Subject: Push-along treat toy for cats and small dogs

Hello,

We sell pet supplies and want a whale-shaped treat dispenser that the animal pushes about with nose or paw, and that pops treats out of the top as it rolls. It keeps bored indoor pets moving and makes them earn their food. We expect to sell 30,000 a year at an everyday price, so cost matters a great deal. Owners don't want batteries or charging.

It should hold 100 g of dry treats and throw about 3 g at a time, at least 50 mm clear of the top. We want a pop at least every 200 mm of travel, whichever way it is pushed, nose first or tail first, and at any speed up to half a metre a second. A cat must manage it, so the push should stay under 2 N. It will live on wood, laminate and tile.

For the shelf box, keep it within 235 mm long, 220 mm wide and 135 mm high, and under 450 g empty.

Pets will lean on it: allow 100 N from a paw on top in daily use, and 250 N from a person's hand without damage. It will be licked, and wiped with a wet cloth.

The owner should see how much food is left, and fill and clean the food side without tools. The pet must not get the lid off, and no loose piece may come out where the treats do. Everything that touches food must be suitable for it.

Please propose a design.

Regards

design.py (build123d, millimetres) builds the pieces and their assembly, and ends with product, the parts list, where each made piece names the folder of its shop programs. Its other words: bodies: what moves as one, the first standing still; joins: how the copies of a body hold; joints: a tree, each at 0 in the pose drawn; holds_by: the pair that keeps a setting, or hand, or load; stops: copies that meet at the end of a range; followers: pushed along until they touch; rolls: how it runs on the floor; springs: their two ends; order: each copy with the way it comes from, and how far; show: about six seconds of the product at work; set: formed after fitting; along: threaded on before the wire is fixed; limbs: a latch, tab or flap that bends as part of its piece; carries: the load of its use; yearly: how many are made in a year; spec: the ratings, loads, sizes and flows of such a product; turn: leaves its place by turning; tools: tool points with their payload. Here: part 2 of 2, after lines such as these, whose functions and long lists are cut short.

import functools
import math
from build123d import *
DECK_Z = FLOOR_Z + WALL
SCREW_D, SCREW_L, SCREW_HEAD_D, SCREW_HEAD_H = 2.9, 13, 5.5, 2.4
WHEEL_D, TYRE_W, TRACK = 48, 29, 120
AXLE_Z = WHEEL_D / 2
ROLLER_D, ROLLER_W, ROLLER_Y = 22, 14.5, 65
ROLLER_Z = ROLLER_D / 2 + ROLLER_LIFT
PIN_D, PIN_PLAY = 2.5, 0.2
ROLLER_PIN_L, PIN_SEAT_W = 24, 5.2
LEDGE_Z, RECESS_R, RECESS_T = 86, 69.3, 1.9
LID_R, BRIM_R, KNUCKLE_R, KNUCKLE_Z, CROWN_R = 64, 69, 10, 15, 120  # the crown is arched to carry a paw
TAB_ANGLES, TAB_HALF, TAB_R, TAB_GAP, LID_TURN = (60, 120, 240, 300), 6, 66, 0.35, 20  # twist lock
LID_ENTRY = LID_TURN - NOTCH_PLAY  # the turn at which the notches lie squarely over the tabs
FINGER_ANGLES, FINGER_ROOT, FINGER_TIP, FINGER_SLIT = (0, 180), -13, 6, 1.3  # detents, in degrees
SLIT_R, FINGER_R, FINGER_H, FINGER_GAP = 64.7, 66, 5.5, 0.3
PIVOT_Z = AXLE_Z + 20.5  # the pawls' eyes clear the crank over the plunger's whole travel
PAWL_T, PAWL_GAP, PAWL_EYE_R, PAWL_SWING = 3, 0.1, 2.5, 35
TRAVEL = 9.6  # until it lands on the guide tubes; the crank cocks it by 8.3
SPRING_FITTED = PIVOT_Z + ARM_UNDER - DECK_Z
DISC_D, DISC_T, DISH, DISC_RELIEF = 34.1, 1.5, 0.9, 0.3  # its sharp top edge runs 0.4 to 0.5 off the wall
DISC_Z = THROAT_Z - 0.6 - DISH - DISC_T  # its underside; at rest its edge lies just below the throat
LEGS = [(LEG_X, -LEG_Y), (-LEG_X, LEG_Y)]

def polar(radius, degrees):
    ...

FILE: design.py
WHITE, BLACK = "#f2f4f5 plastic", "#2a2b2a plastic"
SCREW = {"bought": f"TAPPING {SCREW_D}x{SCREW_L}", "finish": "blackened steel"}
FROM_ABOVE, FROM_BELOW = [0, 0, 1], [0, 0, -1]
TURN = math.pi * WHEEL_D  # travel from one pop to the next


def copies(name, count):
    return [f"{name}-{k + 1}" for k in range(count)]


def detent(number, angle):
    """One of the lid's two springy fingers."""
    side = math.cos(math.radians(angle))
    root, tip = polar((FINGER_R + BRIM_R) / 2, FINGER_ROOT), polar(BRIM_R, FINGER_TIP + FINGER_SLIT / 2)
    xs, ys = sorted((side * (SLIT_R + 0.1), side * (BRIM_R + 2))), sorted((side * root.Y, side * tip.Y))
    return {"name": f"detent {number}", "of": "Lid-1", "box": [[xs[0], ys[0], -1], [xs[1], ys[1], FINGER_H + 1]],
            "at": [side * root.X, side * root.Y, LEDGE_Z], "axis": [0, 0, 1], "range": [0, 3]}


product = {
    "name": "Treat dispenser",
    "yearly": 30000,
    "pieces": {
        "Lower shell": {"folder": "lower_shell", "material": "ABS", "finish": WHITE},
        "Upper shell": {"folder": "upper_shell", "material": "ABS", "finish": WHITE},
        "Lid": {"folder": "lid", "material": "copolyester", "finish": "clear"},
        "Crankshaft": {"folder": "crankshaft", "material": "structural steel S355", "finish": "zinc steel"},
        "Wheel hub": {"folder": "wheel_hub", "material": "ABS", "finish": WHITE},
        "Tyre": {"folder": "tyre", "material": "TPE", "finish": BLACK},
        "Axle cap": {"folder": "axle_cap", "material": "acetal (POM)", "finish": WHITE},
        "Roller": {"folder": "roller", "material": "acetal (POM)", "finish": BLACK},
        "Roller hood": {"folder": "roller_hood", "material": "ABS", "finish": BLACK},
        "Spring": {"folder": "spring", "material": "stainless steel 304", "finish": "stainless steel"},
        "Plunger": {"folder": "plunger", "material": "acetal (POM)", "finish": WHITE},
        "Plunger cap": {"folder": "plunger_cap", "material": "PP", "finish": WHITE},
        "Buffer": {"folder": "buffer", "material": "silicone", "finish": "grey rubber"},
        "Escapement pawl": {"folder": "escapement_pawl", "material": "acetal (POM)", "finish": "#e6dfc8 plastic"},
        "Pivot pin": {"folder": "pivot_pin", "material": "stainless steel 304", "finish": "stainless steel", "set": True},
        "Roller pin": {"bought": f"ISO2338 {PIN_D}x{ROLLER_PIN_L}", "finish": "stainless steel"},
        "Case screw": SCREW, "Cap screw": SCREW, "Hood screw": SCREW,
    },
    "bodies": {
        "body": ["Lower shell-1", "Upper shell-1"],
        "wheel set": ["Crankshaft-1", *copies("Wheel hub", 2), *copies("Tyre", 2)],
        "front roller": ["Roller-1"],
        "rear roller": ["Roller-2"],
        "plunger": ["Plunger-1", "Pivot pin-1", "Buffer-1", "Plunger cap-1"],
        "front pawl": ["Escapement pawl-1"],
        "rear pawl": ["Escapement pawl-2"],
        "lid": ["Lid-1"],
    },
    "joins": [
        *[[hub, "Crankshaft-1", "press"] for hub in copies("Wheel hub", 2)],
        *[[tyre, hub, "overmould"] for tyre, hub in zip(copies("Tyre", 2), copies("Wheel hub", 2))],
        ["Pivot pin-1", "Plunger-1", "stake"],
        ["Buffer-1", "Plunger-1", "press"],
        ["Plunger cap-1", "Plunger-1", "snap"],
    ],
    # The pet is the only drive: there is no motor, board, cable or supply.
    "joints": [
        {"name": "wheels", "type": "hinge", "on": "body", "moves": "wheel set", "at": [0, 0, AXLE_Z], "axis": [1, 0, 0]},
        {"name": "front roller", "type": "hinge", "on": "body", "moves": "front roller", "at": [0, -ROLLER_Y, ROLLER_Z], "axis": [1, 0, 0]},
        {"name": "rear roller", "type": "hinge", "on": "body", "moves": "rear roller", "at": [0, ROLLER_Y, ROLLER_Z], "axis": [1, 0, 0]},
        {"name": "plunger", "type": "slide", "on": "body", "moves": "plunger", "at": [0, 0, PIVOT_Z], "axis": [0, 0, 1], "range": [-TRAVEL, 0]},
        {"name": "front pawl", "type": "hinge", "on": "plunger", "moves": "front pawl", "at": [0, 0, PIVOT_Z], "axis": [1, 0, 0], "range": [-PAWL_SWING, 0]},
        {"name": "rear pawl", "type": "hinge", "on": "plunger", "moves": "rear pawl", "at": [0, 0, PIVOT_Z], "axis": [1, 0, 0], "range": [0, PAWL_SWING]},
        {"name": "lid", "type": "hinge", "on": "body", "moves": "lid", "at": [0, 0, LEDGE_Z], "axis": [0, 0, 1], "range": [0, LID_TURN],
         "holds_by": ["detent 1", "Upper shell-1"]},
    ],
    "stops": [
        {"joint": "plunger", "at": 0, "between": ["Buffer-1", "Upper shell-1"]},
        {"joint": "plunger", "at": -TRAVEL, "between": ["Plunger-1", "Lower shell-1"]},
        *[{"joint": "front pawl", "at": at, "between": ["Escapement pawl-1", "Plunger-1"]} for at in (-PAWL_SWING, 0)],
        *[{"joint": "rear pawl", "at": at, "between": ["Escapement pawl-2", "Plunger-1"]} for at in (0, PAWL_SWING)],
        *[{"joint": "lid", "at": at, "between": ["Lid-1", "Upper shell-1"]} for at in (0, LID_TURN)],
    ],
    "limbs": [detent(k + 1, angle) for k, angle in enumerate(FINGER_ANGLES)],
    "followers": [
        {"joint": "plunger", "between": ["Escapement pawl-1", "Crankshaft-1"], "toward": 1},
        {"joint": "rear pawl", "between": ["Escapement pawl-2", "Crankshaft-1"], "toward": -1},
        *[{"joint": f"detent {k}", "between": [f"detent {k}", "Upper shell-1"], "toward": -1} for k in (1, 2)],
    ],
    "springs": [{"copy": copy, "from": ["body", [x, y, DECK_Z]], "to": ["plunger", [x, y, DECK_Z + SPRING_FITTED]]}
                for copy, (x, y) in zip(copies("Spring", 2), LEGS)],
    "rolls": {"along": [0, -1, 0], "wheels": [["wheels", *copies("Tyre", 2)], ["front roller", "Roller-1"], ["rear roller", "Roller-2"]]},
    "order": [
        {"put": ["Lower shell-1"]},
        # A tyre isn't slid on: it is moulded round its hub, and the two come to assembly as one
        *[{"group": f"wheel {k}", "steps": [{"put": [f"Wheel hub-{k}"]}, {"put": [f"Tyre-{k}"], "from": [side, 0, 0], "travel": 35}]}
          for k, side in ((1, -1), (2, 1))],
        {"group": "wheel set", "steps": [
            {"put": ["Crankshaft-1"]},
            {"put": ["@wheel 1"], "from": [-1, 0, 0], "travel": 35},
            {"put": ["@wheel 2"], "from": [1, 0, 0], "travel": 35}]},
        {"put": ["@wheel set"], "from": FROM_ABOVE, "travel": 45},
        {"put": copies("Axle cap", 2), "from": FROM_ABOVE, "travel": 30},
        {"put": copies("Cap screw", 4), "from": FROM_ABOVE, "travel": 35},
        *[step for k in (1, 2) for step in (
            {"group": f"roller {k}", "steps": [{"put": [f"Roller-{k}"]}, {"put": [f"Roller pin-{k}"], "from": [1, 0, 0], "travel": 25}]},
            {"put": [f"@roller {k}"], "from": FROM_ABOVE, "travel": 50})],
        {"put": copies("Roller hood", 2), "from": FROM_ABOVE, "travel": 40},
        {"put": copies("Hood screw", 4), "from": FROM_ABOVE, "travel": 45},
        # On the bench the plunger lies upside down, so that the pawls rest in their grooves while the pin goes in and is set
        {"group": "popper", "steps": [
            {"put": ["Plunger-1"]},
            {"put": ["Escapement pawl-1"], "from": FROM_BELOW, "travel": 30},
            {"put": ["Escapement pawl-2"], "from": FROM_BELOW, "travel": 30},
            {"put": ["Pivot pin-1"], "from": [1, 0, 0], "travel": 25},
            {"put": ["Buffer-1"], "from": FROM_ABOVE, "travel": 25}]},
        {"put": copies("Spring", 2), "from": FROM_ABOVE, "travel": 30},
        {"put": ["@popper"], "from": FROM_ABOVE, "travel": 30},
        {"put": ["Upper shell-1"], "from": FROM_ABOVE, "travel": 40},
        {"put": copies("Case screw", 4), "from": FROM_BELOW, "travel": 40},
        {"put": ["Plunger cap-1"], "from": FROM_ABOVE, "travel": 55},
        {"put": ["Lid-1"], "turn": {"at": [0, 0, LEDGE_Z], "axis": [0, 0, 1], "angle": LID_ENTRY}, "from": FROM_ABOVE, "travel": 110},
    ],
    "show": [
        {"move": {"lid": LID_TURN}, "seconds": 0.5},
        {"move": {"lid": 0}, "seconds": 0.5},
        {"move": {"roll": TURN}, "seconds": 2.5, "steady": True},
        {"move": {"roll": 2 * TURN}, "seconds": 2.5, "steady": True},
    ],
    "carries": [{"on": ["Lid-1"], "newtons": 100}],  # a paw on the dome
    "tools": [
        {"on": "Upper shell-1", "at": [0, 0, LEDGE_Z], "payload_kg": 0.122},  # a full bowl
        {"on": "Plunger cap-1", "at": [0, 0, DISC_Z + DISC_T], "payload_kg": 0.003},  # the treats of one pop
    ],
    "spec": {
        "size": [197, 210, 124],
        "grams": 396,
        "loads": [{"on": "Lid-1", "newtons": 250, "way": FROM_BELOW}],  # a hand's full force
    },
}
